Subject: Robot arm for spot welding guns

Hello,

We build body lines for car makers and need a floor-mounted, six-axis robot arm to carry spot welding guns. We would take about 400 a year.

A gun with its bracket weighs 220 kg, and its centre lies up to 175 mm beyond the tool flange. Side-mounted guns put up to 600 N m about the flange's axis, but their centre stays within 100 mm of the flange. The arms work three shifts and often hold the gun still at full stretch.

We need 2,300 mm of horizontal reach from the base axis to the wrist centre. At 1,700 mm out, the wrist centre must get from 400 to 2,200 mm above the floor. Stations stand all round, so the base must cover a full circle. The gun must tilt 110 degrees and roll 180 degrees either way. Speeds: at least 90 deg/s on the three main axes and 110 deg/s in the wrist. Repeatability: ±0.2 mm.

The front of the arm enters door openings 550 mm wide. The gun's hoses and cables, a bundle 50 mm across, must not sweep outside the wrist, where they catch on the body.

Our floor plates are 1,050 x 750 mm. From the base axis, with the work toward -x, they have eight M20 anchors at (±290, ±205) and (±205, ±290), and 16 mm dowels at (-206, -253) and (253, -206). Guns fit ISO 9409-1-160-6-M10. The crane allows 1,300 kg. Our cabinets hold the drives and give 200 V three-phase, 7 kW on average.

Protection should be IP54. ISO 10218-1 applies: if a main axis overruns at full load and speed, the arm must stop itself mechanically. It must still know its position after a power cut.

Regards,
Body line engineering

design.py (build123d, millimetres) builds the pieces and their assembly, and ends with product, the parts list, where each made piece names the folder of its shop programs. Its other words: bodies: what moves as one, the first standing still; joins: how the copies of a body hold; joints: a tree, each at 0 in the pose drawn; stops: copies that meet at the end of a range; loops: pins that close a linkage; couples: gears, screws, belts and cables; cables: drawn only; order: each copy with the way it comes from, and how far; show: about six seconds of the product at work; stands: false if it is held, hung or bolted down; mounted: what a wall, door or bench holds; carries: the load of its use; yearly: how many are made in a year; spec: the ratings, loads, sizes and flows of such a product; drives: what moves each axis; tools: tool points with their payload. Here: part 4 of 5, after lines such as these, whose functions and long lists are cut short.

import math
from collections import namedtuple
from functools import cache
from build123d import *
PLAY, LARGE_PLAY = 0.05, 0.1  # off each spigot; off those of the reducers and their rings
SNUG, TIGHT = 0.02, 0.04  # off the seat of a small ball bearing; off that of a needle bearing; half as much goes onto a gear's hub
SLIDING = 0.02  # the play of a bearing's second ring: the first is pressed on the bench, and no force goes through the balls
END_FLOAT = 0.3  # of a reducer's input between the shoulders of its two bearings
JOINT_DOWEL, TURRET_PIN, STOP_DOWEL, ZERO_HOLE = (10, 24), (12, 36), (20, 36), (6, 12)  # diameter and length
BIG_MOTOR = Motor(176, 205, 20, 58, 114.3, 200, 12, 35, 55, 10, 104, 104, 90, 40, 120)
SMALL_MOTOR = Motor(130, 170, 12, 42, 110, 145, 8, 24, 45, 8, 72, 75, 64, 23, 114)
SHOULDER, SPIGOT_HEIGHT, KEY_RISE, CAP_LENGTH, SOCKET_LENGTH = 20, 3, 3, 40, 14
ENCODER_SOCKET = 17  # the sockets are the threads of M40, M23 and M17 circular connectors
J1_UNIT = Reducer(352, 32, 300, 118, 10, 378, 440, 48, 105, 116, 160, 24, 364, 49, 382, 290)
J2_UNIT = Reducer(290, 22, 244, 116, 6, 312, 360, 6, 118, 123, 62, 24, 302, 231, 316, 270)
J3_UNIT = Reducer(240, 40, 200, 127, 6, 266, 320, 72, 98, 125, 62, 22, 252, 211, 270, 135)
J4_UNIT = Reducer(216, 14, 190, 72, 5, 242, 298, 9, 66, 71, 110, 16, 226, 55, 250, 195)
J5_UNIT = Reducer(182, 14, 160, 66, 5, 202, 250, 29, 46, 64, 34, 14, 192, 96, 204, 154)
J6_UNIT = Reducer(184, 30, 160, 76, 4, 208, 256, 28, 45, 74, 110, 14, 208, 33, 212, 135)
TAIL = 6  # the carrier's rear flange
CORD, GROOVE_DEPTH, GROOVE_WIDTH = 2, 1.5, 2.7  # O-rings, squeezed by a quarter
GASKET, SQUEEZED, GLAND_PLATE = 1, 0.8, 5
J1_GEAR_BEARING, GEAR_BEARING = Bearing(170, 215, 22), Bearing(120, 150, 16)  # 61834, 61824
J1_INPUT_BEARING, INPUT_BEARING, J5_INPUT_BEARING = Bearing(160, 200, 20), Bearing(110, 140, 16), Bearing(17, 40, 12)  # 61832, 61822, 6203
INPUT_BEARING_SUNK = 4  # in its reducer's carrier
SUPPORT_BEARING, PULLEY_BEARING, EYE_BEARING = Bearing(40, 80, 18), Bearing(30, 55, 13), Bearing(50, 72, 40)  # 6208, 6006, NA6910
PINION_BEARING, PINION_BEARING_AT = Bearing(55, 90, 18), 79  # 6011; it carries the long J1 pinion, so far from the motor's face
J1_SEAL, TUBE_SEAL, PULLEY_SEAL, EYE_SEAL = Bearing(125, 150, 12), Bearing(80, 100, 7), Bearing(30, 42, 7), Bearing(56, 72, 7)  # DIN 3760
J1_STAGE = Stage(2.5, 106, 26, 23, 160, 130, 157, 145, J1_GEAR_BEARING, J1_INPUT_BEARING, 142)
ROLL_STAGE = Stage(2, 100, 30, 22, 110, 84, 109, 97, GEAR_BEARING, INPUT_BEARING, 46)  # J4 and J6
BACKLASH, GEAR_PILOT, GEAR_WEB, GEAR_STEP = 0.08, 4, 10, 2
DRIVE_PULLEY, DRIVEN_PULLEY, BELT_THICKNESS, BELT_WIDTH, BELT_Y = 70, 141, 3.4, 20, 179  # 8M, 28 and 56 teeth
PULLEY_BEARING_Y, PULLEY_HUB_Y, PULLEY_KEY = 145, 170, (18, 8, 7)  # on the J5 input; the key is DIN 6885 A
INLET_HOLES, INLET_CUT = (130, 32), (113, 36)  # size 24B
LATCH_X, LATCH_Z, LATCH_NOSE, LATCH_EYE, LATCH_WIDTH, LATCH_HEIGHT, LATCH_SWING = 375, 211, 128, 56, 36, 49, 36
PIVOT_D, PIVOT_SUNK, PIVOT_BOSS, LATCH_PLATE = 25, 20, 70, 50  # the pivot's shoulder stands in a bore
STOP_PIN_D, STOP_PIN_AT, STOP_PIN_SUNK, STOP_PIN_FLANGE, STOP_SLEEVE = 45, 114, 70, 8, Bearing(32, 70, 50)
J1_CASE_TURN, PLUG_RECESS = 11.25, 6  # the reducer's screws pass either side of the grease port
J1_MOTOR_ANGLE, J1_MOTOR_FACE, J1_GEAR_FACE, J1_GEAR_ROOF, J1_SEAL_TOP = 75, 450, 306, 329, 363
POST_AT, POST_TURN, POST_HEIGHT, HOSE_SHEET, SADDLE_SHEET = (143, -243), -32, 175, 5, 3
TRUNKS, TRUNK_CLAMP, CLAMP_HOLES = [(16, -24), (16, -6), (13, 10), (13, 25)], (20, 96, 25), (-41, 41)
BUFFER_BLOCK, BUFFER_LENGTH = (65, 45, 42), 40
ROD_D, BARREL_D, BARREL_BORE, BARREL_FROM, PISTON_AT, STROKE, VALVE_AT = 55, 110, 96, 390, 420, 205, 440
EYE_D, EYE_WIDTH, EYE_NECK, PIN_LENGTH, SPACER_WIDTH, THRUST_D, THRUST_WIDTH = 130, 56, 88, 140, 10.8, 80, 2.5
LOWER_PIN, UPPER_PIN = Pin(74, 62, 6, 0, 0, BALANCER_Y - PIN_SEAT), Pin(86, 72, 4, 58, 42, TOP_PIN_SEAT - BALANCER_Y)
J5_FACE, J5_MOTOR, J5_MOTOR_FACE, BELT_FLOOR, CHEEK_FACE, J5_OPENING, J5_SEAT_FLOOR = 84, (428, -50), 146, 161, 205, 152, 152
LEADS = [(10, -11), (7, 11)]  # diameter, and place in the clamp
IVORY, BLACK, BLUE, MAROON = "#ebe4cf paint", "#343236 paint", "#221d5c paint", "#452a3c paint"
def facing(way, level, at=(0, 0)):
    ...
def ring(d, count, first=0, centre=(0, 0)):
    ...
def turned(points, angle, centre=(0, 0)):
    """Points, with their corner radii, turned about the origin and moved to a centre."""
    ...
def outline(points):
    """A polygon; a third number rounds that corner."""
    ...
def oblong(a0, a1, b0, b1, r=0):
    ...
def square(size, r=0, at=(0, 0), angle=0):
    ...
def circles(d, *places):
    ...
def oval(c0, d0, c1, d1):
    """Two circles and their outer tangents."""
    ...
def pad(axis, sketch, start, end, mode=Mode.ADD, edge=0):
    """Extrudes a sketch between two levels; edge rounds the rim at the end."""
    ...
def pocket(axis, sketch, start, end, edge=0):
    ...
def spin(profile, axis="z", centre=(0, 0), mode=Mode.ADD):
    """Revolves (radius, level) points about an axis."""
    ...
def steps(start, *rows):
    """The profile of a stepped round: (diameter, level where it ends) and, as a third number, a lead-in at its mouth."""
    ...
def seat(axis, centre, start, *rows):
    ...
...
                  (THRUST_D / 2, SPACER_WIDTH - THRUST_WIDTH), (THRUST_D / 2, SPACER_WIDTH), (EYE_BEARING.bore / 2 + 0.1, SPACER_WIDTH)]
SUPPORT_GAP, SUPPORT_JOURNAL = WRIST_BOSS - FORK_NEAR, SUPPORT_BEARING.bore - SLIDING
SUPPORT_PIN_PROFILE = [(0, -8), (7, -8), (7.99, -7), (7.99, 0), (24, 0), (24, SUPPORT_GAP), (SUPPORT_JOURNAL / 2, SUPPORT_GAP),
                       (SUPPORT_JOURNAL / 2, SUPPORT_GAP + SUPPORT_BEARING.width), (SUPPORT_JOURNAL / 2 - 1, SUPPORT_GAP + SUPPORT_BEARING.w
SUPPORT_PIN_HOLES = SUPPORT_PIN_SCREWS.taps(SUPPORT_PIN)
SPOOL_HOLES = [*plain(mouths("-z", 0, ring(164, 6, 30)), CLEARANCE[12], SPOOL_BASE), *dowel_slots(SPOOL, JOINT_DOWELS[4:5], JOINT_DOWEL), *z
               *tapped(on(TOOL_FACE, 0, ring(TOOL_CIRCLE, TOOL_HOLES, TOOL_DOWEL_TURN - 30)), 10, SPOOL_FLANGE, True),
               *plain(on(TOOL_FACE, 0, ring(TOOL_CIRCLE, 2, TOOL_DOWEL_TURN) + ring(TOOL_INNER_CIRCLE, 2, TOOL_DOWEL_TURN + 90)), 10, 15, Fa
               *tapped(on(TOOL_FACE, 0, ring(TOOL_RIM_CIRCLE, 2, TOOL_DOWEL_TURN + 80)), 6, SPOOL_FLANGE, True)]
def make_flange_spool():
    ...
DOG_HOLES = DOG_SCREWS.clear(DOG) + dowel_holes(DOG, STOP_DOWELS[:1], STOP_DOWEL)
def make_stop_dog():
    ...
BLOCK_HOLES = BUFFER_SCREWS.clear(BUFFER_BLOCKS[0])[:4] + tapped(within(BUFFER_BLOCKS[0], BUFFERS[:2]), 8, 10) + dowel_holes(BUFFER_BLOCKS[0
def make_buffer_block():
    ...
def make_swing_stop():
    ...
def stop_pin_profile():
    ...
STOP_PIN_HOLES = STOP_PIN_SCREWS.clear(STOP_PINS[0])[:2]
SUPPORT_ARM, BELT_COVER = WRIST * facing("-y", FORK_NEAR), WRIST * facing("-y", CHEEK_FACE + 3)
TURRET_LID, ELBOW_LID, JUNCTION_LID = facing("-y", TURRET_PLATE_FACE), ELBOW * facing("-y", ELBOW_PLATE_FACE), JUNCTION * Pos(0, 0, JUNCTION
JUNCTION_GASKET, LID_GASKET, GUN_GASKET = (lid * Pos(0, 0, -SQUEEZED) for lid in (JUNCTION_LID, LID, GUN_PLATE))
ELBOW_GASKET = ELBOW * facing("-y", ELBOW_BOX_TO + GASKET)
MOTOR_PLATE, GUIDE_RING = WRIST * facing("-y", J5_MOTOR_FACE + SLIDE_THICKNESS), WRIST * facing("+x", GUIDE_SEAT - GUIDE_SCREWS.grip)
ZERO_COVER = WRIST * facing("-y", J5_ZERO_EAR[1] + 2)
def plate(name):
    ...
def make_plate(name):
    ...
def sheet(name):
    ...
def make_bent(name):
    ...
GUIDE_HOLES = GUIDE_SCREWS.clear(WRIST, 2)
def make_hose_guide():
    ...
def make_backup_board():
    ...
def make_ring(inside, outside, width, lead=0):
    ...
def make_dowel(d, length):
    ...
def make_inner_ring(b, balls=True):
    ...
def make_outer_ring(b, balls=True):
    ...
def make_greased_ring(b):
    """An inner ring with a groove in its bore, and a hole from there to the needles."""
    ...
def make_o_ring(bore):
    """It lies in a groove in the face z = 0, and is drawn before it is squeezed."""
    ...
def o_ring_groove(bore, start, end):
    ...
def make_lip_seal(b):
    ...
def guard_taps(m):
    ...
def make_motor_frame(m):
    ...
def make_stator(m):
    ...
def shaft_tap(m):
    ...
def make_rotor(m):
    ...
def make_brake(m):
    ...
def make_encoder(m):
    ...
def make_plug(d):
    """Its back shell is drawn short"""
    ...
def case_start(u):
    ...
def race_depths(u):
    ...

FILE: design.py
def make_reducer_case(u, holes):
    first, second = race_depths(u)
    bore, start = (u.head + 1) / 2, case_start(u)
    outside = [(u.body - LARGE_PLAY, start, u.flange_from), (u.flange, u.flange_from, u.flange_to), (u.body - LARGE_PLAY, u.flange_to, u.end)]
    with BuildPart() as case:
        profile = [p for d, a, b in outside if b > a for p in ((d / 2, -a), (d / 2, -b))]
        profile[-1:] = [(profile[-1][0], 1 - u.end), (profile[-1][0] - 1, -u.end)]
        spin(profile + [(bore, -u.end), (bore, -second), (u.waist / 2 + 2, -second), (u.waist / 2 + 2, -first - u.race), (bore, -first - u.race), (bore, -start)])
        if start == u.proud:
            seat("z", (0, 0), -u.proud, (u.seal, -u.proud - 8))
        if u is J1_UNIT:
            pad("z", circles(u.flange) - circles(u.body - 4) - [outline(turned([(170, -13), (230, -22), (230, 22), (170, 13)], J1_CASE_TURN + 22.5 * k)) for k in range(16)], -u.flange_from, 14 - u.flange_from)
        o_ring_groove(u.case_ring, -u.flange_to, GROOVE_DEPTH - u.flange_to)
        drill(holes)
    return case.part


def input_seat(u):
    """For the second bearing of a reducer's input: in the carrier's face (J1, J4) or from its tail (J5, J6), with a shoulder for the outer ring alone."""
    if u is J5_UNIT:
        return steps(-u.length, (72, J5_FACE + 2 - PULLEY_BEARING_Y), (J5_INPUT_BEARING.outside + SLIDING, END_FLOAT - INPUT_BEARING_SUNK, 1))
    b, (mouth, way) = J1_INPUT_BEARING if u is J1_UNIT else INPUT_BEARING, (-u.length, 1) if u is J6_UNIT else (0, -1)
    floor = mouth + way * (INPUT_BEARING_SUNK + b.width + END_FLOAT)
    return steps(mouth, (b.outside + SLIDING, floor, 1), (b.outside - 8, floor + way))


def make_reducer_carrier(u, holes):
    head, waist = (u.head - LARGE_PLAY) / 2, u.waist / 2
    with BuildPart() as carrier:
        spin([(u.bore / 2, 0), (head - 1, 0), (head, -1), (head, -u.head_depth), (waist, -u.head_depth), (waist, TAIL - u.length), (head, TAIL - u.length), (head, -u.length), (u.bore / 2, -u.length)])
        if u not in (J2_UNIT, J3_UNIT):
            spin(input_seat(u), mode=Mode.SUBTRACT)
        o_ring_groove(u.carrier_ring, 0, -GROOVE_DEPTH)
        drill(holes)
    return carrier.part


def make_main_bearing(u):
    return make_ring(u.waist + 0.1, u.head + 1, u.race)


def main_bearings(place, u):
    return [place * Pos(0, 0, -depth - u.race) for depth in race_depths(u)]


def make_output_seal(u):
    """Its lip is drawn as moulded, before the carrier spreads it."""
    a, c, back = u.head / 2, u.seal / 2, -max(case_start(u), u.proud + 8)
    return make_round([(a + 0.5, back), (c, back), (c, -u.proud), (a + 0.5, -u.proud), (a - (c - a) / 7, -u.proud - 2), (a - (c - a) / 7, -u.proud - 5)])


def make_reducer_cover(u):
    """On the far end of a turning case; it closes round the input."""
    a, b, c, inner = u.bore / 2 + 0.5, u.head / 2 + 2, (u.body - 2) / 2, u.length + 0.5
    return make_round([(a, -inner), (b, -inner), (b, -u.end), (c, -u.end), (c, -inner - 2), (a, -inner - 2)])


def sleeve_taps(s):
    return tapped(mouths("+z", 0, ring(s.circle, 8)), 6, 12)


def make_input_sleeve(s, collar, length):
    """The hollow input of a reducer; the centre gear is screwed to its face at z = 0, and the second bearing is pressed up to its collar."""
    b = s.input_bearing
    with BuildPart() as sleeve:
        spin(steps(0, (s.sleeve - PLAY, 4 - collar), (b.bore + 8, -collar), (b.bore + SNUG / 2, -collar - b.width), (b.bore - 0.1, -length)))
        seat("z", (0, 0), 0, (s.bore, -length))
        drill(sleeve_taps(s))
    return sleeve.part


def make_input_gear():
    m = BIG_MOTOR
    with BuildPart() as gear:
        spin(steps(SHOULDER, (54, m.tip + 10), (36, m.tip + 30), (J2_UNIT.bore - 0.2, m.tip + 55)))
        seat("z", (0, 0), SHOULDER, (m.shaft + 0.02, m.tip + 1), (CLEARANCE[8], m.tip + 55))
        keyway(m, SHOULDER, m.tip + 1)
    return gear.part


J5_SHOULDER, J5_JOURNAL, J5_NOSE = (y - J5_MOTOR_FACE for y in (PULLEY_HUB_Y, PULLEY_BEARING_Y, J5_FACE + INPUT_BEARING_SUNK))
KEY_SEAT = facing("+x", SMALL_MOTOR.shaft / 2 + KEY_RISE - PULLEY_KEY[2], (0, (J5_SHOULDER + SMALL_MOTOR.tip) / 2))


def key_outline():
    length, width, _ = PULLEY_KEY
    return oval((0, (width - length) / 2), width, (0, (length - width) / 2), width)


def make_pulley_key():
    with BuildPart() as key:
        pad("z", key_outline(), 0, PULLEY_KEY[2])
    return key.part


def make_j5_input():
    """Both bearings and the pulley are pressed up to shoulders."""
    m, outer, inner = SMALL_MOTOR, PULLEY_BEARING, J5_INPUT_BEARING
    with BuildPart() as shaft:
        spin(steps(m.tip, (m.shaft + SNUG, J5_SHOULDER, -0.5), (outer.bore, J5_JOURNAL + outer.width, -0.5), (outer.bore + SNUG / 2, J5_JOURNAL), (outer.bore + 6, J5_JOURNAL - 3),
                   (inner.outside - 0.1, J5_NOSE + inner.width + 3), (inner.bore + 5, J5_NOSE + inner.width), (inner.bore + SNUG / 2, J5_NOSE)))
        extrude(KEY_SEAT * key_outline(), PULLEY_KEY[2], dir=(1, 0, 0), mode=Mode.SUBTRACT)
        drill(shaft_tap(m))
    return shaft.part


def make_pulley(d, start):
    """start: where its bore begins on the shaft. Both are keyed; the large one is also pressed on, and holds 130 N m by that alone, against 52 at peak."""
    m, a, b = SMALL_MOTOR, BELT_Y - J5_MOTOR_FACE - 1, BELT_Y - J5_MOTOR_FACE + BELT_WIDTH + 1
    with BuildPart() as pulley:
        spin(steps(start, (42, max(a - 1.5, start + 0.5)), *[(d + 9, a)] * (start < a - 2), (d, b), (d + 9, b + 1.5)))
        seat("z", (0, 0), b + 2, (36 if d < 100 else 110, m.tip + 1))
        seat("z", (0, 0), start, (m.shaft + 0.02 * (d < 100), b))
        keyway(m, start, m.tip + 1)
    return pulley.part


def make_belt():
    with BuildPart() as belt:
        pad("y", oval((0, 0), DRIVEN_PULLEY + 2 * BELT_THICKNESS, J5_MOTOR, DRIVE_PULLEY + 2 * BELT_THICKNESS) - oval((0, 0), DRIVEN_PULLEY, J5_MOTOR, DRIVE_PULLEY), BELT_Y + 1, BELT_Y + 1 + BELT_WIDTH)
    return belt.part


def eye_seat(z):
    seat("y", (0, z), -EYE_WIDTH / 2, (EYE_BEARING.outside - TIGHT, EYE_WIDTH / 2))


def make_balancer_eye():
    with BuildPart() as eye:
        pad("y", circles(EYE_D) + outline([(-58, 28), (58, 28), (36, EYE_NECK), (-36, EYE_NECK)]), -EYE_WIDTH / 2, EYE_WIDTH / 2)
        eye_seat(0)
        seat("z", (0, 0), EYE_NECK, (40, EYE_NECK - 40))
    return eye.part


def make_balancer_rod():
    return make_round(steps(EYE_NECK - 40, (40, EYE_NECK), (ROD_D, PISTON_AT), (BARREL_BORE - 0.1, PISTON_AT + 24)))


def make_balancer_barrel():
    top = BALANCER_LENGTH
    with BuildPart() as barrel:
        spin([(0, BARREL_FROM), (BARREL_D / 2 - 12, BARREL_FROM, 4), (BARREL_D / 2, BARREL_FROM + 20, 10), (BARREL_D / 2, top - 78, 10), (EYE_WIDTH / 2 + 2, top - 58), (0, top - 58)])
        pad("y", oval((0, top - 50), 50, (0, top), 98), -EYE_WIDTH / 2, EYE_WIDTH / 2)
        spin(steps(4 - BARREL_D / 2, (24, -BARREL_D / 2 - 1), (14, -BARREL_D / 2 - 4)), "y", (0, VALVE_AT))  # the charging valve, behind the arm's sight window
        eye_seat(top)
        seat("z", (0, 0), BARREL_FROM, (ROD_D + 0.1, PISTON_AT - 6), (BARREL_BORE, top - 88))
    return barrel.part


def make_lifting_eye():
    with BuildPart() as eye:
        spin([(0, -30), (10, -30), (10, 0), (20, 0), (20, 5), (14, 14), (0, 14)])
        with Locations(Location((0, 0, 36), (0, 90, 0))):
            Torus(28, 8)
    return eye.part


def make_buffer():
    with BuildPart() as buffer:
        loft([square(40, 5), Pos(0, 0, BUFFER_LENGTH) * square(34, 8)])
        spin(steps(0, (8, -8)))
    return buffer.part


def make_saddle():
    t = SADDLE_SHEET
    with BuildPart() as saddle:
        pad("y", oblong(-44, 44, 0, t) + (oblong(-26 - t, 26 + t, -30, 53 + t, 25.5 + t) & oblong(-44, 44, 0, 60)) - oblong(-26, 26, -30, 53, 25.5), -10, 10)
        drill(SADDLE_SCREWS.clear(SADDLES[0])[:2])
    return saddle.part


LEAD_CLAMP_TAP = tapped(mouths("-z", 0, [(0, 0)]), 5, 14, True)


def make_lead_clamp():
    with BuildPart() as clamp:
        pad("x", oblong(-20, 20, 0, 14, 2) - [oblong(y - d / 2, y + d / 2, -d, d, d / 2 - 0.2) for d, y in LEADS], -10, 10)
        drill(LEAD_CLAMP_TAP)
    return clamp.part


ARM_CLAMP_TAPS = ARM_CLAMP_SCREWS.taps(ARM_CLAMP, TRUNK_CLAMP[2])


def make_harness_clamp(holes):
    length, width, height = TRUNK_CLAMP
    with BuildPart() as clamp:
        pad("x", oblong(-width / 2, width / 2, 0, height, 2) - [oblong(y - d / 2, y + d / 2, -d, d, d / 2 - 0.2) for d, y in TRUNKS], -length / 2, length / 2)
        drill(holes)
    return clamp.part


def make_earth_lug():
    with BuildPart() as lug:
        pad("z", oval((0, 0), 12, (0, -12), 5) - circles(6.4), 0, 1)
        spin(hoop(0, 6, -19, -9), "y", (0, 3.2))
    return lug.part


def make_gland(thread, cable_d, across):
    """It is drawn closed on its cable."""
    with BuildPart() as gland:
        spin([(0, -8), (thread / 2, -8), (thread / 2, 0), (across / 2 - 2, 0), (across / 2 - 2, across * 0.8, across / 6), (0, across * 0.8)])
        for start, end in ((0, 5), (across * 0.3, across * 0.55)):
            pad("z", outline(ring(across / math.cos(math.pi / 6), 6)), start, end)
        seat("z", (0, 0), -8, (thread - 8, across * 0.3), (cable_d, across))
    return gland.part


def make_gun_socket():
    with BuildPart() as shell:
        spin([(0, -8), (16, -8), (16, 0), (30, 0), (30, 5), (25, 5), (25, 30, 2), (22, 30), (22, 40, 1), (0, 40)])
        seat("z", (0, 0), 40, (34, 10), (26, -8))
    return shell.part


def make_gun_insert():
    with BuildPart() as insert:
        spin(hoop(0, 34, 10, 38))
        pocket("z", circles(3, (0, 0), *ring(11, 6), *ring(23, 12)), 26, 38)
    return insert.part


def make_inlet():
    half = INLET_CUT[0] / 2
    with BuildPart() as inlet:
        pad("z", oblong(-half - 14, half + 14, -22, 22, 4), 0, 4)
        pad("z", oblong(-half - 3, half + 3, -21, 21, 4), 4, 29)
        pad("z", oblong(2 - half, half - 2, -17, 17, 3), -14, 0)
        pocket("z", oblong(1 - half, half - 1, -17, 17, 2), 14, 29)
        drill(INLET_SCREWS.clear(INLETS[0])[:4])
    return inlet.part


def make_screwed_block(length, width, height, screws, frame):
    """A housing with two ears: a harness connector block or the battery pack."""
    ears = screws.clear(frame)[:2]
    with BuildPart() as block:
        pad("z", oblong(-length / 2 - 11, length / 2 + 11, -7, 7, 3), 0, screws.grip)
        pad("z", oblong(-length / 2, length / 2, -width / 2, width / 2, 3), 0, height, edge=2)
        drill(ears)
    return block.part


TIE_TAP = tapped([Location()], 5, 8, True)


def make_tie_mount():
    with BuildPart() as mount:
        pad("z", oblong(-8, 8, -7, 7, 2), -8, 0)
        drill(TIE_TAP)
    return mount.part


def make_grease_plug():
    with BuildPart() as plug:
        spin(steps(-8, (10, 0), (14, 3)))
        pocket("z", outline(ring(5 / math.cos(math.pi / 6), 6)), -2, 3)
    return plug.part


def make_grease_nipple():
    with BuildPart() as nipple:
        spin([(0, -5.5), (5, -5.5), (5, 0), (2.5, 0), (2.5, 6.5), (3.25, 8), (2, 10.5), (0, 10.5)])
        pad("z", outline(ring(11 / math.cos(math.pi / 6), 6)), 0, 4)
    return nipple.part


def make_pivot_screw():
    with BuildPart() as screw:
        spin(steps(-PIVOT_SUNK - 27, (20, -PIVOT_SUNK), (PIVOT_D - PLAY, LATCH_PLATE), (36, LATCH_PLATE + 16)))
        pocket("z", outline(ring(12 / math.cos(math.pi / 6), 6)), LATCH_PLATE + 6, LATCH_PLATE + 16)
    return screw.part


def make_stop_sleeve():
    """It is drawn as moulded, before its pin spreads it."""
    return make_ring(STOP_SLEEVE.bore - 0.4, STOP_SLEEVE.outside, STOP_SLEEVE.width, 2)


def pinned(axis):
    return dowel_seats(UNITS[axis - 1][0], [JOINT_DOWELS[axis - 2]], JOINT_DOWEL, "flat")


def grease_ways(frame, u, rows):
    """They lead on through a carrier from the ports of the piece that it is screwed to."""
    return plain(within(frame, [mouth * Pos(0, 0, -depth) for mouth, depth in rows]), 8, u.length)


UNITS = [(J1_REDUCER, J1_UNIT), (J2_REDUCER, J2_UNIT), (J3_REDUCER, J3_UNIT), (J4_REDUCER, J4_UNIT), (J5_REDUCER, J5_UNIT), (J6_REDUCER, J6_UNIT)]
CASE_HOLES = [J1_CASE.clear(J1_REDUCER), J2_CASE.taps(J2_REDUCER), J3_CASE.clear(J3_REDUCER), FOREARM_BOLTS.taps(J4_REDUCER) + pinned(4),
              J5_CASE.clear(J5_REDUCER) + dowel_seats(J5_REDUCER, JOINT_DOWELS[5:], JOINT_DOWEL, "flat"), J6_CASE.clear(J6_REDUCER)]
CARRIER_HOLES = [TURRET_BOLTS.taps(J1_REDUCER) + dowel_seats(J1_REDUCER, [TURRET_DOWEL], TURRET_PIN, "flat"),
                 J2_CARRIER.sunk(J2_REDUCER, 17) + pinned(2) + grease_ways(J2_REDUCER, J2_UNIT, ARM_PORTS[:2]),
                 HEAD_OUTER.taps(J3_REDUCER) + HEAD_INNER.taps(J3_REDUCER) + pinned(3) + grease_ways(J3_REDUCER, J3_UNIT, ARM_PORTS[2:]),
                 J4_CARRIER.sunk(J4_REDUCER, 11), J5_CARRIER.sunk(J5_REDUCER, 20) + pinned(5), SPOOL_SCREWS.taps(J6_REDUCER) + pinned(6)]
SEALED_MOTORS = SMALL_MOTORS[::2]  # that of J5 runs dry, on its belt


def bearing_place(gear, s):
    return gear * Pos(0, 0, s.width - GEAR_PILOT + GEAR_STEP)


def copies(piece, places):
    return [place * piece for place in places]


if __name__ == "__main__":
    case = [make_reducer_case(u, holes) for (_, u), holes in zip(UNITS, CASE_HOLES)]
    carrier = [make_reducer_carrier(u, holes) for (_, u), holes in zip(UNITS, CARRIER_HOLES)]
    j1_bearing, roll_bearings = bearing_place(J1_GEAR, J1_STAGE), [bearing_place(gear, ROLL_STAGE) for gear in ROLL_GEARS]
    pulley_bearing, support_bearing, pinion_bearing = J5_INPUT * Pos(0, 0, J5_JOURNAL), SUPPORT_PIN * Pos(0, 0, SUPPORT_GAP), BIG_MOTORS[0] * Pos(0, 0, PINION_BEARING_AT)
    input_bearings, j5_bearing = [gear * Pos(0, 0, -collar - s.input_bearing.width) for gear, s, collar, _ in SLEEVES], J5_INPUT * Pos(0, 0, J5_NOSE)
    assembly = Compound(children=[
        WORLD * make_base(),  # Base-1
        WORLD * make_bent("Front cover"),  # Front cover-1
        LID_GASKET * make_plate("Battery gasket"),  # Battery gasket-1
        LID * make_plate("Battery lid"),  # Battery lid-1
        EARTH_LUG * make_earth_lug(),  # Earth lug-1
        PANEL * make_plate("Connector panel"),  # Connector panel-1
        INLETS[0] * make_inlet(),  # Main power inlet-1
        *copies(make_inlet(), INLETS[1:]),  # Harness inlet
        BOARD * make_backup_board(),  # Encoder backup board-1
        *copies(make_ring(3, 4.2, STANDOFF), on(LID, 3, STANDOFFS, "-z")),  # Board standoff
        BATTERY * make_screwed_block(44, 20, 20, BATTERY_SCREWS, BATTERY),  # Encoder battery-1
        *copies(make_lifting_eye(), LIFTING_EYES),  # Lifting eye
        LATCH * make_swing_stop(),  # Swing stop-1
        LATCH * make_pivot_screw(),  # Swing stop pivot-1
        *copies(make_round(stop_pin_profile(), STOP_PIN_HOLES), STOP_PINS),  # Stop pin
        *copies(make_stop_sleeve(), mouths("+z", LATCH_Z, STOP_PIN_PLACES)),  # Stop sleeve
        J1_TUBE * make_round(J1_TUBE_PROFILE, J1_TUBE_HOLES),  # J1 cable tube-1
        WORLD * make_turret(),  # Turret-1
        *copies(make_ring(*M16_WASHER), TURRET_BOLTS.washers(M16_WASHER.width)),  # Turret washer
        *copies(make_ring(*M10_WASHER), FOREARM_BOLTS.washers(M10_WASHER.width)),  # Forearm washer
        *copies(make_ring(*M8_WASHER), SLIDE_SCREWS.washers(M8_WASHER.width)),  # Motor plate washer
        *copies(make_dowel(*JOINT_DOWEL), within(WORLD, JOINT_DOWELS, JOINT_DOWEL[1] / 2)),  # Joint dowel
        *copies(make_dowel(*STOP_DOWEL), within(WORLD, STOP_DOWELS, STOP_DOWEL[1] / 2)),  # Stop dowel
        TURRET_DOWEL * Pos(0, 0, -TURRET_PIN[1] / 2) * make_dowel(*TURRET_PIN),  # Turret dowel-1
        DOG * make_stop_dog(),  # Stop dog-1
        POST * make_bent("Hose post"),  # Hose post-1
        TURRET_LID * make_plate("Turret gland plate"),  # Turret gland plate-1

        J2_ADAPTER * make_round(ADAPTER_PROFILE, ADAPTER_HOLES),  # J2 motor adapter-1
        J1_GEAR * make_centre_gear(J1_STAGE),  # J1 centre gear-1
        J1_GEAR * make_input_sleeve(*SLEEVES[0][1:]),  # J1 reducer input-1
        input_bearings[0] * make_inner_ring(J1_INPUT_BEARING),  # J1 input bearing inner-1
        input_bearings[0] * make_outer_ring(J1_INPUT_BEARING),  # J1 input bearing outer-1
        BIG_MOTORS[0] * make_pinion(J1_STAGE, BIG_MOTOR),  # J1 pinion-1
        BIG_MOTORS[0] * Pos(0, 0, BIG_MOTOR.tip + 1) * make_round(holding_plate_profile(BIG_MOTOR)),  # Large holding plate-1
        pinion_bearing * make_inner_ring(PINION_BEARING),  # Pinion bearing inner-1
        pinion_bearing * make_outer_ring(PINION_BEARING),  # Pinion bearing outer-1
        j1_bearing * make_inner_ring(J1_GEAR_BEARING),  # J1 gear bearing inner-1
        j1_bearing * make_outer_ring(J1_GEAR_BEARING),  # J1 gear bearing outer-1
        facing("-z", J1_SEAL_TOP) * make_lip_seal(J1_SEAL),  # J1 tube seal-1
        BIG_MOTORS[1] * make_input_gear(),  # J2 reducer input-1
        BIG_MOTORS[2] * make_input_gear(),  # J3 reducer input-1
        BALANCER * make_balancer_eye(),  # Balancer eye-1
        BALANCER * make_balancer_rod(),  # Balancer rod-1
        BALANCER * make_balancer_barrel(),  # Balancer barrel-1
        *copies(make_greased_ring(EYE_BEARING), EYES),  # Eye bearing inner
        *copies(make_outer_ring(EYE_BEARING, False), EYES),  # Eye bearing outer
        *copies(make_round(SPACER_PROFILE), SPACERS),  # Eye spacer
        *copies(make_lip_seal(EYE_SEAL), EYE_SEALS),  # Eye seal
        *copies(make_grease_nipple(), [pin * Pos(0, 0, 6) for pin in PINS]),  # Grease nipple
        PINS[0] * make_round(pin_profile(LOWER_PIN), PIN_HOLES[0]),  # Lower balancer pin-1
        PINS[1] * make_round(pin_profile(UPPER_PIN), PIN_HOLES[1]),  # Upper balancer pin-1
        ARM * make_lower_arm(),  # Lower arm-1
        LOWER_BRACKET * make_bent("Lower hose bracket"),  # Lower hose bracket-1
        UPPER_BRACKET * make_bent("Upper hose bracket"),  # Upper hose bracket-1
        *copies(make_saddle(), SADDLES),  # Hose saddle
        HARNESS_BRACKET * make_bent("Harness bracket"),  # Harness bracket-1
        WING_BRACKET * make_bent("Upper harness bracket"),  # Upper harness bracket-1
        MAST * make_bent("Elbow harness bracket"),  # Elbow harness bracket-1
        *copies(make_harness_clamp(HARNESS_CLAMP_SCREWS.clear(HARNESS_CLAMPS[0])[:2]), HARNESS_CLAMPS),  # Harness clamp
        ARM_CLAMP * make_harness_clamp(ARM_CLAMP_TAPS),  # Inner harness clamp-1
        MOTOR_GUARD * make_bent("J2 motor guard"),  # J2 motor guard-1
        *copies(make_buffer_block(), BUFFER_BLOCKS),  # Buffer block
        *copies(make_buffer(), BUFFERS),  # Buffer
        ELBOW * make_elbow_housing(),  # Elbow housing-1
        J4_RING * make_round(RING_PROFILE, RING_HOLES),  # J4 ring-1
        ELBOW_GASKET * make_plate("Elbow gasket"),  # Elbow gasket-1
        ELBOW_LID * make_plate("Elbow gland plate"),  # Elbow gland plate-1
        ELBOW * make_bent("J4 motor cover"),  # J4 motor cover-1
        ELBOW * make_bent("Hose shelf"),  # Hose shelf-1
        ELBOW * make_bent("Shelf hose bracket"),  # Shelf hose bracket-1
        ELBOW * make_bent("Junction bracket"),  # Junction bracket-1
        JUNCTION * make_junction_box(),  # Junction box-1
        JUNCTION_GASKET * make_plate("Junction gasket"),  # Junction gasket-1
        JUNCTION_LID * make_plate("Junction lid"),  # Junction lid-1
        GUN_GASKET * make_plate("Gun gasket"),  # Gun gasket-1
        GUN_PLATE * make_plate("Gun gland plate"),  # Gun gland plate-1
        GUN_PLATE * Pos(0, 0, GLAND_PLATE) * make_gun_socket(),  # Gun socket shell-1
        GUN_PLATE * Pos(0, 0, GLAND_PLATE) * make_gun_insert(),  # Gun socket insert-1
        *copies(make_gland(20, 7, 24), SMALL_GLANDS),  # Encoder gland
        *copies(make_gland(25, TRUNKS[0][0], 28), GLANDS),  # Cable gland
        LEAD_GLAND * make_gland(25, 10, 28),  # Lead gland-1
        LARGE_GLANDS[0] * make_gland(32, TRUNKS[1][0], 40),  # Trunk gland-1
        *copies(make_gland(32, TRUNKS[2][0], 40), [LARGE_GLANDS[1], JUNCTION_INLET]),  # Signal gland
        LARGE_GLANDS[2] * make_gland(32, 16, 40),  # Loom gland-1
        ELBOW_BLOCK * make_screwed_block(122, 72, 26, ELBOW_BLOCK_SCREWS, ELBOW_BLOCK),  # Elbow harness block-1
        FOREARM_BLOCK * make_screwed_block(88, 36, 26, FOREARM_BLOCK_SCREWS, FOREARM_BLOCK),  # Forearm harness block-1
        *copies(make_centre_gear(ROLL_STAGE), ROLL_GEARS),  # Roll gear
        *copies(make_pinion(ROLL_STAGE, SMALL_MOTOR), SMALL_MOTORS[::2]),  # Roll pinion
        *copies(make_round(holding_plate_profile(SMALL_MOTOR)), [s * Pos(0, 0, SMALL_MOTOR.tip + 1) for s in SMALL_SHAFTS]),  # Holding plate
        *copies(make_inner_ring(GEAR_BEARING), roll_bearings),  # Gear bearing inner
        *copies(make_outer_ring(GEAR_BEARING), roll_bearings),  # Gear bearing outer
        *copies(make_lip_seal(TUBE_SEAL), [b * facing("-z", GEAR_BEARING.width + 1 + TUBE_SEAL.width) for b in roll_bearings]),  # Tube seal
        ROLL_GEARS[0] * make_input_sleeve(*SLEEVES[1][1:]),  # J4 reducer input-1
        J4_REDUCER * make_reducer_cover(J4_UNIT),  # J4 reducer cover-1
        ROLL_GEARS[1] * make_input_sleeve(*SLEEVES[2][1:]),  # J6 reducer input-1
        *copies(make_inner_ring(INPUT_BEARING), input_bearings[1:]),  # Input bearing inner
        *copies(make_outer_ring(INPUT_BEARING), input_bearings[1:]),  # Input bearing outer
        WRIST * make_forearm(),  # Forearm-1
        J4_TUBE * make_round(J4_TUBE_PROFILE, J4_TUBE_HOLES),  # J4 cable tube-1
        WRIST * make_hose_guide(),  # Hose guide-1
        GUIDE_RING * make_plate("Guide clamp ring"),  # Guide clamp ring-1
        WRIST * make_bent("Forearm side cover"),  # Forearm side cover-1
        BELT_COVER * make_plate("Belt cover"),  # Belt cover-1
        ZERO_COVER * make_plate("Zeroing cover"),  # Zeroing cover-1
        MOTOR_PLATE * make_plate("J5 motor plate"),  # J5 motor plate-1
        SUPPORT_ARM * make_plate("Support arm"),  # Support arm-1
        *copies(make_dowel(8, 28), [d * Pos(0, 0, -12) for d in SUPPORT_DOWELS]),  # Support dowel
        SUPPORT_PIN * make_round(SUPPORT_PIN_PROFILE, SUPPORT_PIN_HOLES),  # Support pin-1
        support_bearing * make_inner_ring(SUPPORT_BEARING),  # Support bearing inner-1
        support_bearing * make_outer_ring(SUPPORT_BEARING),  # Support bearing outer-1
        J5_CAP * make_round(CAP_PROFILE, CAP_HOLES),  # J5 input cap-1
        pulley_bearing * make_inner_ring(PULLEY_BEARING),  # Pulley bearing inner-1
        pulley_bearing * make_outer_ring(PULLEY_BEARING),  # Pulley bearing outer-1
        J5_CAP * facing("-z", CAP_SEAL_END) * make_lip_seal(PULLEY_SEAL),  # Pulley seal-1
        J5_INPUT * make_j5_input(),  # J5 reducer input-1
        j5_bearing * make_inner_ring(J5_INPUT_BEARING, False),  # J5 input bearing inner-1
        j5_bearing * make_outer_ring(J5_INPUT_BEARING, False),  # J5 input bearing outer-1
        J5_INPUT * KEY_SEAT * make_pulley_key(),  # Pulley key-1
        J5_INPUT * make_pulley(DRIVEN_PULLEY, J5_SHOULDER),  # Driven pulley-1
        SMALL_MOTORS[1] * make_pulley(DRIVE_PULLEY, SHOULDER),  # Drive pulley-1
        WRIST * make_belt(),  # J5 belt-1
        WRIST * make_wrist_body(),  # Wrist body-1
        WRIST * make_bent("Wrist side cover"),  # Wrist side cover-1
        WRIST * make_bent("Wrist hood"),  # Wrist hood-1
        WRIST * make_bent("J6 motor cover"),  # J6 motor cover-1
        WRIST * make_bent("Forearm lead bracket"),  # Forearm lead bracket-1
        WRIST * make_bent("Wrist lead bracket"),  # Wrist lead bracket-1
        *copies(make_lead_clamp(), LEAD_CLAMPS),  # Lead clamp
        J6_TUBE * make_round(J6_TUBE_PROFILE),  # J6 cable tube-1
        SPOOL * make_flange_spool(),  # Tool flange-1
        *copies(make_tie_mount(), within(WORLD, TIE_SEATS, 2) + within(WORLD, SHELF_TIE_SCREWS.seats, 4)),  # Tie mount
        *copies(make_grease_plug(), [mouth for mouth, _ in PORTS]),  # Grease plug
        J1_REDUCER * case[0],  # J1 reducer case-1
        J1_REDUCER * carrier[0],  # J1 reducer carrier-1
        *copies(make_main_bearing(J1_UNIT), main_bearings(J1_REDUCER, J1_UNIT)),  # J1 main bearing
        J1_REDUCER * make_output_seal(J1_UNIT),  # J1 output seal-1
        J1_REDUCER * facing("-z", -J1_UNIT.flange_to) * make_o_ring(J1_UNIT.case_ring),  # J1 case O-ring-1
        J1_REDUCER * make_o_ring(J1_UNIT.carrier_ring),  # J1 carrier O-ring-1
        J2_REDUCER * case[1],  # J2 reducer case-1
        J2_REDUCER * carrier[1],  # J2 reducer carrier-1
        *copies(make_main_bearing(J2_UNIT), main_bearings(J2_REDUCER, J2_UNIT)),  # J2 main bearing
        J2_REDUCER * make_output_seal(J2_UNIT),  # J2 output seal-1
        J2_REDUCER * facing("-z", -J2_UNIT.flange_to) * make_o_ring(J2_UNIT.case_ring),  # J2 case O-ring-1
        J2_REDUCER * make_o_ring(J2_UNIT.carrier_ring),  # J2 carrier O-ring-1
        J3_REDUCER * case[2],  # J3 reducer case-1
        J3_REDUCER * carrier[2],  # J3 reducer carrier-1
        *copies(make_main_bearing(J3_UNIT), main_bearings(J3_REDUCER, J3_UNIT)),  # J3 main bearing
        J3_REDUCER * make_output_seal(J3_UNIT),  # J3 output seal-1
        J3_REDUCER * facing("-z", -J3_UNIT.flange_to) * make_o_ring(J3_UNIT.case_ring),  # J3 case O-ring-1
        J3_REDUCER * make_o_ring(J3_UNIT.carrier_ring),  # J3 carrier O-ring-1
        J4_REDUCER * case[3],  # J4 reducer case-1
        J4_REDUCER * carrier[3],  # J4 reducer carrier-1
        *copies(make_main_bearing(J4_UNIT), main_bearings(J4_REDUCER, J4_UNIT)),  # J4 main bearing
        J4_REDUCER * make_output_seal(J4_UNIT),  # J4 output seal-1
        J4_REDUCER * facing("-z", -J4_UNIT.flange_to) * make_o_ring(J4_UNIT.case_ring),  # J4 case O-ring-1
        J4_REDUCER * make_o_ring(J4_UNIT.carrier_ring),  # J4 carrier O-ring-1
        J5_REDUCER * case[4],  # J5 reducer case-1
        J5_REDUCER * carrier[4],  # J5 reducer carrier-1
        *copies(make_main_bearing(J5_UNIT), main_bearings(J5_REDUCER, J5_UNIT)),  # J5 main bearing
        J5_REDUCER * make_output_seal(J5_UNIT),  # J5 output seal-1
        J5_REDUCER * facing("-z", -J5_UNIT.flange_to) * make_o_ring(J5_UNIT.case_ring),  # J5 case O-ring-1
        J5_REDUCER * make_o_ring(J5_UNIT.carrier_ring),  # J5 carrier O-ring-1
        J6_REDUCER * case[5],  # J6 reducer case-1
        J6_REDUCER * carrier[5],  # J6 reducer carrier-1
        *copies(make_main_bearing(J6_UNIT), main_bearings(J6_REDUCER, J6_UNIT)),  # J6 main bearing
        J6_REDUCER * make_output_seal(J6_UNIT),  # J6 output seal-1
        J6_REDUCER * facing("-z", -J6_UNIT.flange_to) * make_o_ring(J6_UNIT.case_ring),  # J6 case O-ring-1
        J6_REDUCER * make_o_ring(J6_UNIT.carrier_ring),  # J6 carrier O-ring-1
        *copies(make_motor_frame(BIG_MOTOR), BIG_MOTORS),  # Main motor frame
        *copies(make_stator(BIG_MOTOR), BIG_MOTORS),  # Main motor stator
        *copies(make_rotor(BIG_MOTOR), BIG_MOTORS),  # Main motor rotor
        *copies(make_brake(BIG_MOTOR), BIG_MOTORS),  # Main motor brake
        *copies(make_encoder(BIG_MOTOR), BIG_MOTORS),  # Main motor encoder
        *copies(make_motor_frame(SMALL_MOTOR), SMALL_MOTORS),  # Wrist motor frame
        *copies(make_stator(SMALL_MOTOR), SMALL_MOTORS),  # Wrist motor stator
        *copies(make_rotor(SMALL_MOTOR), SMALL_MOTORS),  # Wrist motor rotor
        *copies(make_brake(SMALL_MOTOR), SMALL_MOTORS),  # Wrist motor brake
        *copies(make_encoder(SMALL_MOTOR), SMALL_MOTORS),  # Wrist motor encoder
        *copies(make_o_ring(BIG_MOTOR.o_ring), BIG_MOTORS),  # Main motor O-ring
        *copies(make_o_ring(SMALL_MOTOR.o_ring), SEALED_MOTORS),  # Wrist motor O-ring
        *copies(make_plug(BIG_MOTOR.socket), POWER_PLUGS[:3]),  # Main power plug
        *copies(make_plug(SMALL_MOTOR.socket), POWER_PLUGS[3:]),  # Wrist power plug
        *copies(make_plug(ENCODER_SOCKET), ENCODER_PLUGS),  # Encoder plug
        *J1_CASE.fitted(),  # J1 case screw
        *TURRET_BOLTS.fitted(),  # Turret screw
        *J2_CASE.fitted(),  # J2 case screw
        *J2_CARRIER.fitted(),  # J2 carrier screw
        *J3_CASE.fitted(),  # J3 case screw
        *HEAD_OUTER.fitted(),  # Head screw
        *HEAD_INNER.fitted(),  # Large head screw
        *J4_RING_SCREWS.fitted(),  # J4 ring screw
        *J4_CARRIER.fitted(),  # J4 carrier screw
        *FOREARM_BOLTS.fitted(),  # Forearm screw
        *J5_CASE.fitted(),  # J5 case screw
        *J5_CARRIER.fitted(),  # J5 carrier screw
        *J6_CASE.fitted(),  # J6 case screw
        *SPOOL_SCREWS.fitted(),  # Spool screw
        *MOTOR_SCREWS[0].fitted(),  # J1 motor screw
        *MOTOR_SCREWS[1].fitted(),  # J2 motor screw
        *MOTOR_SCREWS[2].fitted(),  # J3 motor screw
        *MOTOR_SCREWS[3].fitted(),  # J4 motor screw
        *MOTOR_SCREWS[4].fitted(),  # J5 motor screw
        *MOTOR_SCREWS[5].fitted(),  # J6 motor screw
        *SLIDE_SCREWS.fitted(),  # Motor plate screw
        *TENSION_SCREW.fitted(),  # Belt tension screw, thread lock
        *GEAR_SCREWS[0].fitted(),  # J1 gear screw
        *GEAR_SCREWS[1].fitted(),  # J4 gear screw
        *GEAR_SCREWS[2].fitted(),  # J6 gear screw
        *J1_SHAFT_SCREW.fitted(),  # J1 pinion screw, thread lock
        *SHAFT_SCREWS.fitted(),  # Shaft screw, thread lock
        *INPUT_SCREWS.fitted(),  # Input gear screw, thread lock
        *J1_TUBE_SCREWS.fitted(),  # J1 tube screw
        *J4_TUBE_SCREWS.fitted(),  # J4 tube screw
        *ADAPTER_SCREWS.fitted(),  # Adapter screw
        *CAP_SCREWS.fitted(),  # J5 cap screw
        *PIN_SCREWS[0].fitted(),  # Lower pin screw
        *PIN_SCREWS[1].fitted(),  # Upper pin screw
        *SUPPORT_SCREWS.fitted(),  # Support arm screw
        *SUPPORT_PIN_SCREWS.fitted(),  # Support pin screw
        *BUFFER_SCREWS.fitted(),  # Buffer block screw
        *DOG_SCREWS.fitted(),  # Dog screw
        *STOP_PIN_SCREWS.fitted(),  # Stop pin screw
        *FRONT_SCREWS.fitted(),  # Front cover screw, thread lock
        *LID_SCREWS.fitted(),  # Battery lid screw, thread lock
        *PANEL_SCREWS.fitted(),  # Panel screw, thread lock
        *EARTH_SCREW.fitted(),  # Earth screw
        *INLET_SCREWS.fitted(),  # Inlet screw

        *BOARD_SCREWS.fitted(),  # Board screw
        *BATTERY_SCREWS.fitted(),  # Battery screw
        *TURRET_PLATE_SCREWS.fitted(),  # Turret plate screw, thread lock
        *ELBOW_PLATE_SCREWS.fitted(),  # Elbow plate screw
        *POST_SCREWS.fitted(),  # Post screw, thread lock
        *BRACKET_SCREWS.fitted(),  # Arm bracket screw, thread lock
        *HARNESS_BRACKET_SCREWS.fitted(),  # Harness bracket screw, thread lock
        *HARNESS_CLAMP_SCREWS.fitted(),  # Harness clamp screw, thread lock
        *MAST_SCREWS.fitted(),  # Elbow bracket screw, thread lock
        *ARM_CLAMP_SCREWS.fitted(),  # Inner clamp screw, thread lock
        *GUARD_SCREWS.fitted(),  # Motor guard screw, thread lock
        *SADDLE_SCREWS.fitted(),  # Saddle screw, thread lock
        *SHELF_SCREWS.fitted(),  # Shelf screw, thread lock
        *HOSE_BRACKET_SCREWS.fitted(),  # Hose bracket screw, thread lock
        *JUNCTION_FOOT_SCREWS.fitted(),  # Junction bracket screw, thread lock
        *JUNCTION_SCREWS.fitted(),  # Junction box screw, thread lock
        *JUNCTION_LID_SCREWS.fitted(),  # Junction lid screw, thread lock
        *GUN_PLATE_SCREWS.fitted(),  # Gun plate screw
        *J4_COVER_SCREWS.fitted(),  # J4 cover screw, thread lock
        *ELBOW_BLOCK_SCREWS.fitted(),  # Elbow block screw
        *FOREARM_BLOCK_SCREWS.fitted(),  # Forearm block screw
        *BELT_COVER_SCREWS.fitted(),  # Belt cover screw, thread lock
        *SIDE_COVER_SCREWS.fitted(),  # Side cover screw, thread lock
        *GUIDE_SCREWS.fitted(),  # Hose guide screw
        *HOOD_SCREWS.fitted(),  # Hood screw, thread lock
        *BLANKING_SCREWS.fitted(),  # Blanking screw
        *ZERO_COVER_SCREWS.fitted(),  # Zeroing cover screw, thread lock
        *WRIST_COVER_SCREWS.fitted(),  # Wrist cover screw, thread lock
        *J6_COVER_SCREWS.fitted(),  # J6 cover screw, thread lock
        *LEAD_BRACKET_SCREWS.fitted(),  # Lead bracket screw, thread lock
        *LEAD_CLAMP_SCREWS.fitted(),  # Lead clamp screw, thread lock
        *TIE_SCREWS.fitted(),  # Tie mount screw, thread lock
        *SHELF_TIE_SCREWS.fitted(),  # Shelf mount screw, thread lock
    ])


# ================================================================ the product
def some(name, *numbers):
    return [f"{name}-{k}" for k in numbers]


def all_of(name, count):
    return some(name, *range(1, count + 1))


def ones(*names):
    return [f"{name}-1" for name in names]


def spot(frame, *at):
    return [round(v, 3) for v in (frame * Pos(*at)).position]


def aim(frame, *way):
    return [round(v, 5) for v in ((frame * Pos(*way)).position - frame.position).normalized()]


def made(material, finish, holes=(), **more):
    return {"material": material, "finish": finish, **({"threads": threads(holes)} if threads(holes) else {}), **more}


def bought(name, finish, material, grams, holes=(), **more):
    return {"bought": name, "grams": grams, **made(material, finish, holes), **more}


def stud(d, pitch, start, end, at=(0, 0)):
    return {"male": True, "d": d, "pitch": pitch, "from": [*at, start], "to": [*at, end]}


IRON, LIGHT_CAST, LIGHT, C45, GEAR_STEEL, SHEET, PLATE = "ductile iron", "aluminium A356", "aluminium 6061-T6", "steel C45", "case-hardening steel 16MnCr5", "steel DC01", "mild steel S235"
ALLOY, BEARING_STEEL, BLACKENED, BRIGHT, RUBBER, BLACK_PLASTIC = "alloy steel 42CrMo4", "bearing steel 100Cr6", "blackened steel", "steel", "black rubber", "black plastic"

MADE = {
    "Base": made(IRON, IVORY, BASE_HOLES), "Turret": made(IRON, IVORY, TURRET_HOLES), "Lower arm": made(IRON, IVORY, ARM_HOLES),
    "Elbow housing": made(IRON, IVORY, ELBOW_HOLES), "Forearm": made(LIGHT_CAST, IVORY, FOREARM_HOLES), "Wrist body": made(LIGHT_CAST, IVORY, WRIST_HOLES),
    "Junction box": made(LIGHT_CAST, IVORY, JUNCTION_HOLES), "Tool flange": made(C45, IVORY, SPOOL_HOLES), "J4 ring": made(C45, IVORY, RING_HOLES),
    "J2 motor adapter": made(C45, IVORY, ADAPTER_HOLES), "J5 input cap": made(LIGHT, "aluminium"),
    "J1 cable tube": made(C45, BLACKENED), "J4 cable tube": made(C45, BLACKENED), "J6 cable tube": made(C45, IVORY),
    "Large holding plate": made(C45, BLACKENED), "Holding plate": made(C45, BLACKENED), "Eye spacer": made(C45, BLACKENED),
    "Lower balancer pin": made(ALLOY, BLACKENED, PIN_HOLES[0]), "Upper balancer pin": made(ALLOY, BLACKENED, PIN_HOLES[1]),
    "Support pin": made(C45, IVORY, SUPPORT_PIN_HOLES), "Stop dog": made(C45, BLACKENED), "Swing stop": made(C45, BLACKENED),
    "Stop pin": made("structural steel S355", IVORY), "Buffer block": made(PLATE, BLACKENED, BLOCK_HOLES),
    "Hose guide": made("PA6", "#6f6c8f plastic"), "Encoder backup board": made("FR4", "green"),
    **{name: made(material, finish, plate(name).holes) for name, material, finish in (
        ("Battery lid", SHEET, BLACK), ("Connector panel", PLATE, BLACK), ("Turret gland plate", PLATE, BLACK), ("Elbow gland plate", PLATE, BLACK),
        *[(f"{lid} gasket", "rubber NBR", "#221d5c rubber") for lid in ("Battery", "Elbow", "Junction", "Gun")], ("Junction lid", SHEET, IVORY), ("Gun gland plate", PLATE, IVORY), ("Belt cover", "aluminium 5052-H32", IVORY),
        ("Guide clamp ring", SHEET, IVORY), ("Zeroing cover", SHEET, IVORY), ("J5 motor plate", PLATE, "zinc steel"), ("Support arm", LIGHT, IVORY))},
    **{name: made(SHEET if sheet(name).thickness < 4 else PLATE, finish, sheet(name).holes) for name, finish in (
        ("Front cover", IVORY), ("Hose post", BLACK), ("Lower hose bracket", BLACK), ("Upper hose bracket", BLACK), ("Hose shelf", BLACK), ("Shelf hose bracket", BLACK),
        ("Junction bracket", MAROON), ("J4 motor cover", IVORY), ("Forearm side cover", IVORY), ("Wrist side cover", IVORY), ("Wrist hood", IVORY), ("J6 motor cover", IVORY),
        ("Forearm lead bracket", MAROON), ("Wrist lead bracket", IVORY), ("Harness bracket", BLACK), ("Upper harness bracket", BLACK), ("Elbow harness bracket", BLACK),
        ("J2 motor guard", BLACK))}}
PIECES = {name: {"folder": name.lower().replace(" ", "_"), **piece} for name, piece in MADE.items()}


def o_ring(bore):
    return bought(f"O-ring {bore}x{CORD} NBR 70", RUBBER, "rubber NBR", round(0.012 * bore, 1))


# Reducers: rated torque in N m; grams of case, carrier, one main bearing and input.
RATINGS = [(3100, 34000, 34500, 3400, 5000), (6400, 33000, 33500, 2600, 1200), (5500, 22000, 28000, 2000, 1200),
           (1500, 12500, 7700, 900, 3200), (1600, 6000, 7100, 620, 650), (800, 7400, 6000, 600, 2500)]
for k, ((_, u), (torque, *grams)) in enumerate(zip(UNITS, RATINGS)):
    name = f"{'hollow ' * (u.bore > 100)}cycloidal reducer, {torque} N m, ratio {u.ratio}, with main bearings"
    input_holes = {0: sleeve_taps(J1_STAGE), 3: sleeve_taps(ROLL_STAGE), 4: shaft_tap(SMALL_MOTOR), 5: sleeve_taps(ROLL_STAGE)}.get(k, ())
    PIECES |= {f"J{k + 1} reducer case": bought(name, IVORY, ALLOY, grams[0], CASE_HOLES[k]),
               f"J{k + 1} reducer carrier": bought(name, IVORY, ALLOY, grams[1], CARRIER_HOLES[k]),
               f"J{k + 1} main bearing": bought(name, BRIGHT, BEARING_STEEL, grams[2]), f"J{k + 1} output seal": bought(name, RUBBER, "rubber NBR", 120),
               f"J{k + 1} reducer input": bought(name, BRIGHT, GEAR_STEEL, grams[3], input_holes),
               f"J{k + 1} case O-ring": o_ring(u.case_ring), f"J{k + 1} carrier O-ring": o_ring(u.carrier_ring)}
PIECES["J4 reducer cover"] = bought(PIECES["J4 reducer case"]["bought"], BRIGHT, SHEET, 700)
for s, gear, pinion, grams in ((J1_STAGE, "J1 centre gear", "J1 pinion", (7500, 1050)), (ROLL_STAGE, "Roll gear", "Roll pinion", (4300, 480))):
    PIECES |= {piece: bought(f"{kind} for the hollow reducer, module {s.module}, {teeth} teeth, case hardened and ground to ISO 1328 grade 6", BRIGHT, GEAR_STEEL, mass)
               for piece, kind, teeth, mass in zip((gear, pinion), ("centre gear", "input pinion"), (s.teeth, s.pinion), grams)}

for size, m, name, grams in (("Main", BIG_MOTOR, "AC servo motor 5.5 kW, 35 N m at 1500 rpm, 4500 rpm at most, 200 V, with 24 V brake 72 N m and absolute encoder", (8200, 11400, 8100, 2300, 300)),
                             ("Wrist", SMALL_MOTOR, "AC servo motor 2.2 kW, 10.5 N m, 4500 rpm at most, 200 V, with 24 V brake 24 N m and absolute encoder", (3200, 4000, 2700, 900, 200))):
    socket_threads = [stud(d, 1, -m.length - SOCKET_LENGTH, -m.length, (s.position.X, s.position.Y)) for s, d in zip(sockets(m), (m.socket, ENCODER_SOCKET))]
    PIECES |= {f"{size} motor frame": bought(name, BLUE, LIGHT, grams[0], threads=socket_threads + threads(guard_taps(m))), f"{size} motor stator": bought(name, "copper", "copper", grams[1]),
               f"{size} motor rotor": bought(name, BRIGHT, C45, grams[2], shaft_tap(m)), f"{size} motor brake": bought(name, BRIGHT, C45, grams[3]),
               f"{size} motor encoder": bought(name, BLUE, "PBT-GF30", grams[4]), f"{size} motor O-ring": o_ring(m.o_ring)}

for piece, name, grams in (("J1 gear bearing", "ball bearing 61834", 900), ("Gear bearing", "ball bearing 61824", 320), ("Support bearing", "ball bearing 6208-2RS", 180),
                           ("J1 input bearing", "ball bearing 61832", 620), ("Input bearing", "ball bearing 61822", 250), ("Pulley bearing", "ball bearing 6006", 58),
                           ("Pinion bearing", "ball bearing 6011-2RS", 190), ("Eye bearing", "needle bearing NA6910, inner ring with lubricating hole", 260)):
    PIECES |= {f"{piece} {part}": bought(name, BRIGHT, BEARING_STEEL, grams) for part in ("inner", "outer")}

# The balancer comes empty, and slides freely to meet its pins. It is then charged to 162 bar through its valve, and is bled there before a pin is drawn.
# It pushes with 38.5 kN, and with 46 kN at full lean: of the 13,000 N m that weight and payload then put on J2, and in every other pose, under 6,400 are left to the drive.
GAS_SPRING, GUN_SOCKET = "nitrogen gas spring balancer 38.5 kN, 205 stroke, with charging valve", "keyed circular receptacle M32x1.5, 19 poles, 60 V 5 A"
PIECES |= {
    "J5 input bearing inner": {"bought": "BEARING 6203"}, "J5 input bearing outer": {"bought": "BEARING 6203"}, "Pulley key": bought("parallel key DIN 6885 A 8x7x18", BRIGHT, C45, 7),
    "J1 tube seal": bought("rotary shaft seal DIN 3760 125x150x12", "#221d5c rubber", "rubber NBR", 90),
    "Tube seal": bought("rotary shaft seal DIN 3760 80x100x7", RUBBER, "rubber NBR", 35), "Pulley seal": bought("rotary shaft seal DIN 3760 30x42x7", RUBBER, "rubber NBR", 8),
    "Eye seal": bought("rotary shaft seal DIN 3760 56x72x7", "#221d5c rubber", "rubber NBR", 18), "Grease nipple": bought("grease nipple DIN 71412 A M10x1", "zinc steel", C45, 6, threads=[stud(10, 1, 0, -5.5)]),
    "Balancer eye": bought(GAS_SPRING, BLACK, C45, 4200), "Balancer rod": bought(GAS_SPRING, "#d9d3c4 chrome", C45, 8000), "Balancer barrel": bought(GAS_SPRING, IVORY, C45, 11500),
    "Drive pulley": bought("timing pulley 28-8M-20", BLACKENED, C45, 560), "Driven pulley": bought("timing pulley 56-8M-20", BLACKENED, C45, 1900),
    "J5 belt": bought("timing belt 1200-8M-20", RUBBER, "rubber CR", 140),
    "Lifting eye": bought("eye bolt DIN 580 M20", BLACKENED, C45, 450, threads=[stud(20, 2.5, 0, -30)]),
    "Swing stop pivot": bought("shoulder screw ISO 7379 25x70, M20", BLACKENED, ALLOY, 450, threads=[stud(20, 2.5, -PIVOT_SUNK, -PIVOT_SUNK - 27)]),
    "Stop sleeve": bought("urethane spring sleeve 70x32x50, 90 Shore A", "#ebe4cf rubber", "TPU", 180),
    "Buffer": bought("urethane buffer 40x40 with M8 stud", "#ece64a rubber", "TPU", 75, threads=[stud(8, 1.25, 0, -8)]),
    "Grease plug": bought("screw plug DIN 908 M10x1", BLACKENED, C45, 7, threads=[stud(10, 1, 0, -8)]),
    "Hose saddle": bought("pipe saddle 52, two holes", IVORY, SHEET, 85), "Tie mount": bought("cable tie mount with M5 thread", "aluminium", LIGHT, 4, TIE_TAP),
    "Lead clamp": bought("twin cable clamp 10 and 7, with M5 thread", "aluminium", LIGHT, 22, LEAD_CLAMP_TAP), "Earth lug": bought("ring terminal DIN 46234 6-6", "tin", "copper", 2),
    "Harness clamp": bought("fourfold cable clamp 16, 16, 13 and 13, for two M6", BLACK, LIGHT, 85),
    "Inner harness clamp": bought("fourfold cable clamp 16, 16, 13 and 13, with two M6 threads", BLACK, LIGHT, 85, ARM_CLAMP_TAPS),
    **{piece: bought(f"cable gland M{d}x1.5, for cables of {span}", f"{colour} plastic", "PA6", grams, threads=[stud(d, 1.5, 0, -8)]) for d, span, colour, grams, pieces in (
        (20, "6 to 13", "#221d5c", 15, ["Encoder gland"]), (25, "8 to 17", "#221d5c", 25, ["Cable gland", "Lead gland"]),
        (32, "11 to 21", "#ebe4cf", 45, ["Trunk gland", "Signal gland", "Loom gland"])) for piece in pieces},
    "Gun socket shell": bought(GUN_SOCKET, IVORY, LIGHT, 110, threads=[stud(32, 1.5, 0, -8)]), "Gun socket insert": bought(GUN_SOCKET, BLACK_PLASTIC, "PA6-GF30 V0", 40),
    "Main power inlet": bought("heavy duty connector, size 24B, six modules, keyed, 1000 V 70 A", "grey paint", "aluminium A380", 540),
    "Harness inlet": bought("heavy duty connector, size 24B, six modules, keyed, 500 V 40 A", "grey paint", "aluminium A380", 480),
    "Elbow harness block": bought("keyed connector block, 6 plugs, 500 V 40 A", BLACK_PLASTIC, "PA6-GF30 V0", 260),
    "Forearm harness block": bought("keyed connector block, 5 plugs, 500 V 40 A", BLACK_PLASTIC, "PA6-GF30 V0", 110),
    "Encoder battery": bought("encoder battery pack, lithium primary 3.6 V 2.6 Ah, with fuse and lead", BLACK_PLASTIC, "ABS", 30),
    **{piece: bought(name, "zinc", "zinc", grams, tapped([Location()], d, 10, True, 1)) for piece, name, d, grams in (
        ("Main power plug", "keyed motor power plug M40, 630 V 70 A", BIG_MOTOR.socket, 280), ("Wrist power plug", "keyed motor power plug M23, 630 V 30 A", SMALL_MOTOR.socket, 90),
        ("Encoder plug", "keyed encoder plug M17, 12 poles", ENCODER_SOCKET, 50))},
    "Board standoff": {"bought": "STANDOFF M3x11"},
    **{f"{name} washer": {"bought": f"ISO7089 M{d}", "finish": BLACKENED} for name, d in (("Turret", 16), ("Forearm", 10), ("Motor plate", 8))},
    **{f"{name} dowel": {"bought": f"ISO2338 {d}x{length}"} for name, (d, length) in (("Joint", JOINT_DOWEL), ("Turret", TURRET_PIN), ("Stop", STOP_DOWEL))},
    "Support dowel": {"bought": "ISO2338 8x28"},
    **{s.name: {"bought": f"ISO4762 M{s.d}x{s.length}", "finish": BLACKENED} for s in Screws.patterns}}


# ---------------------------------------------------------------- what moves as one
def motor_part(axis, part):
    return f"{'Main' if axis < 4 else 'Wrist'} motor {part}-{(axis - 1) % 3 + 1}"


def motor_body(axis):
    return [motor_part(axis, part) for part in ("frame", "stator", "brake", "encoder")]


def plugs(axis):
    return [f"{'Main' if axis < 4 else 'Wrist'} power plug-{(axis - 1) % 3 + 1}", f"Encoder plug-{axis}"]


def motor_o_ring(axis):
    return {4: ["Wrist motor O-ring-1"], 5: [], 6: ["Wrist motor O-ring-2"]}.get(axis, [f"Main motor O-ring-{axis}"])


def mounted_motor(axis):
    return motor_body(axis) + plugs(axis) + motor_o_ring(axis) + all_of(f"J{axis} motor screw", 4)


def reducer_case(axis):
    return ones(f"J{axis} reducer case", f"J{axis} output seal") + all_of(f"J{axis} main bearing", 2)


def mounted_case(axis):
    return reducer_case(axis) + ones(f"J{axis} case O-ring")


def mounted_carrier(axis):
    return ones(f"J{axis} reducer carrier", f"J{axis} carrier O-ring")


def screws_of(*patterns):
    return [copy for s in patterns for copy in s.copies]


def bearing_rings(name, k=1):
    return [f"{name} inner-{k}", f"{name} outer-{k}"]


ELBOW_GLAND_COPIES = [*some("Encoder gland", 3, 4), *ones("Lead gland", "Trunk gland", "Signal gland", "Loom gland")]
BODIES = {
    "base": ones("Base"),
    "swing stop": ones("Swing stop"),
    "turret": [*ones("Turret", "Turret dowel", "Stop dog", "Hose post", "Hose saddle", "Turret gland plate", "J2 motor adapter", "J1 gear bearing outer", "J1 input bearing outer",
                     "J1 tube seal", "Lower balancer pin", "Eye bearing inner", "Grease nipple", "Pinion bearing outer", "Stop dowel", "Harness clamp", "J2 motor guard"),
               *HARNESS_CLAMP_SCREWS.copies[:2], *all_of("Turret washer", len(TURRET_BOLTS.seats)), *all_of("Cable gland", 2), *all_of("Encoder gland", 2), "Grease plug-3",
               *mounted_carrier(1), *mounted_case(2), *all_of("Eye spacer", 2), *mounted_motor(1), *mounted_motor(2), *SADDLE_SCREWS.copies[:2],
               *screws_of(TURRET_BOLTS, J2_CASE, ADAPTER_SCREWS, PIN_SCREWS[0], DOG_SCREWS, TURRET_PLATE_SCREWS, POST_SCREWS, GUARD_SCREWS)],
    "J1 gear": ones("J1 centre gear", "J1 reducer input", "J1 gear bearing inner", "J1 input bearing inner") + GEAR_SCREWS[0].copies,
    "J1 rotor": [motor_part(1, "rotor"), *ones("J1 pinion", "Large holding plate", "Pinion bearing inner"), *J1_SHAFT_SCREW.copies],
    "J2 rotor": [motor_part(2, "rotor"), "J2 reducer input-1", INPUT_SCREWS.copies[0]],
    "balancer rod": ones("Balancer eye", "Balancer rod", "Eye bearing outer") + some("Eye seal", 1, 2),
    "balancer barrel": ["Balancer barrel-1", "Eye bearing outer-2", *some("Eye seal", 3, 4)],
    "lower arm": [*ones("Lower arm", "Lower hose bracket", "Upper hose bracket", "Harness bracket", "Upper harness bracket", "Inner harness clamp"),
                  *mounted_carrier(2), *mounted_carrier(3), "Upper balancer pin-1", "Eye bearing inner-2", *some("Eye spacer", 3, 4),
                  *some("Hose saddle", 2, 3), *all_of("Buffer block", 2), *all_of("Buffer", 4), *some("Grease plug", 4, 5, 6), *SADDLE_SCREWS.copies[2:],
                  "Grease nipple-2", *some("Harness clamp", 2, 3), *some("Joint dowel", 1, 2), *some("Stop dowel", 2, 3), *HARNESS_CLAMP_SCREWS.copies[2:6],
                  *screws_of(J2_CARRIER, HEAD_OUTER, HEAD_INNER, PIN_SCREWS[1], BUFFER_SCREWS, BRACKET_SCREWS, HARNESS_BRACKET_SCREWS, ARM_CLAMP_SCREWS)],
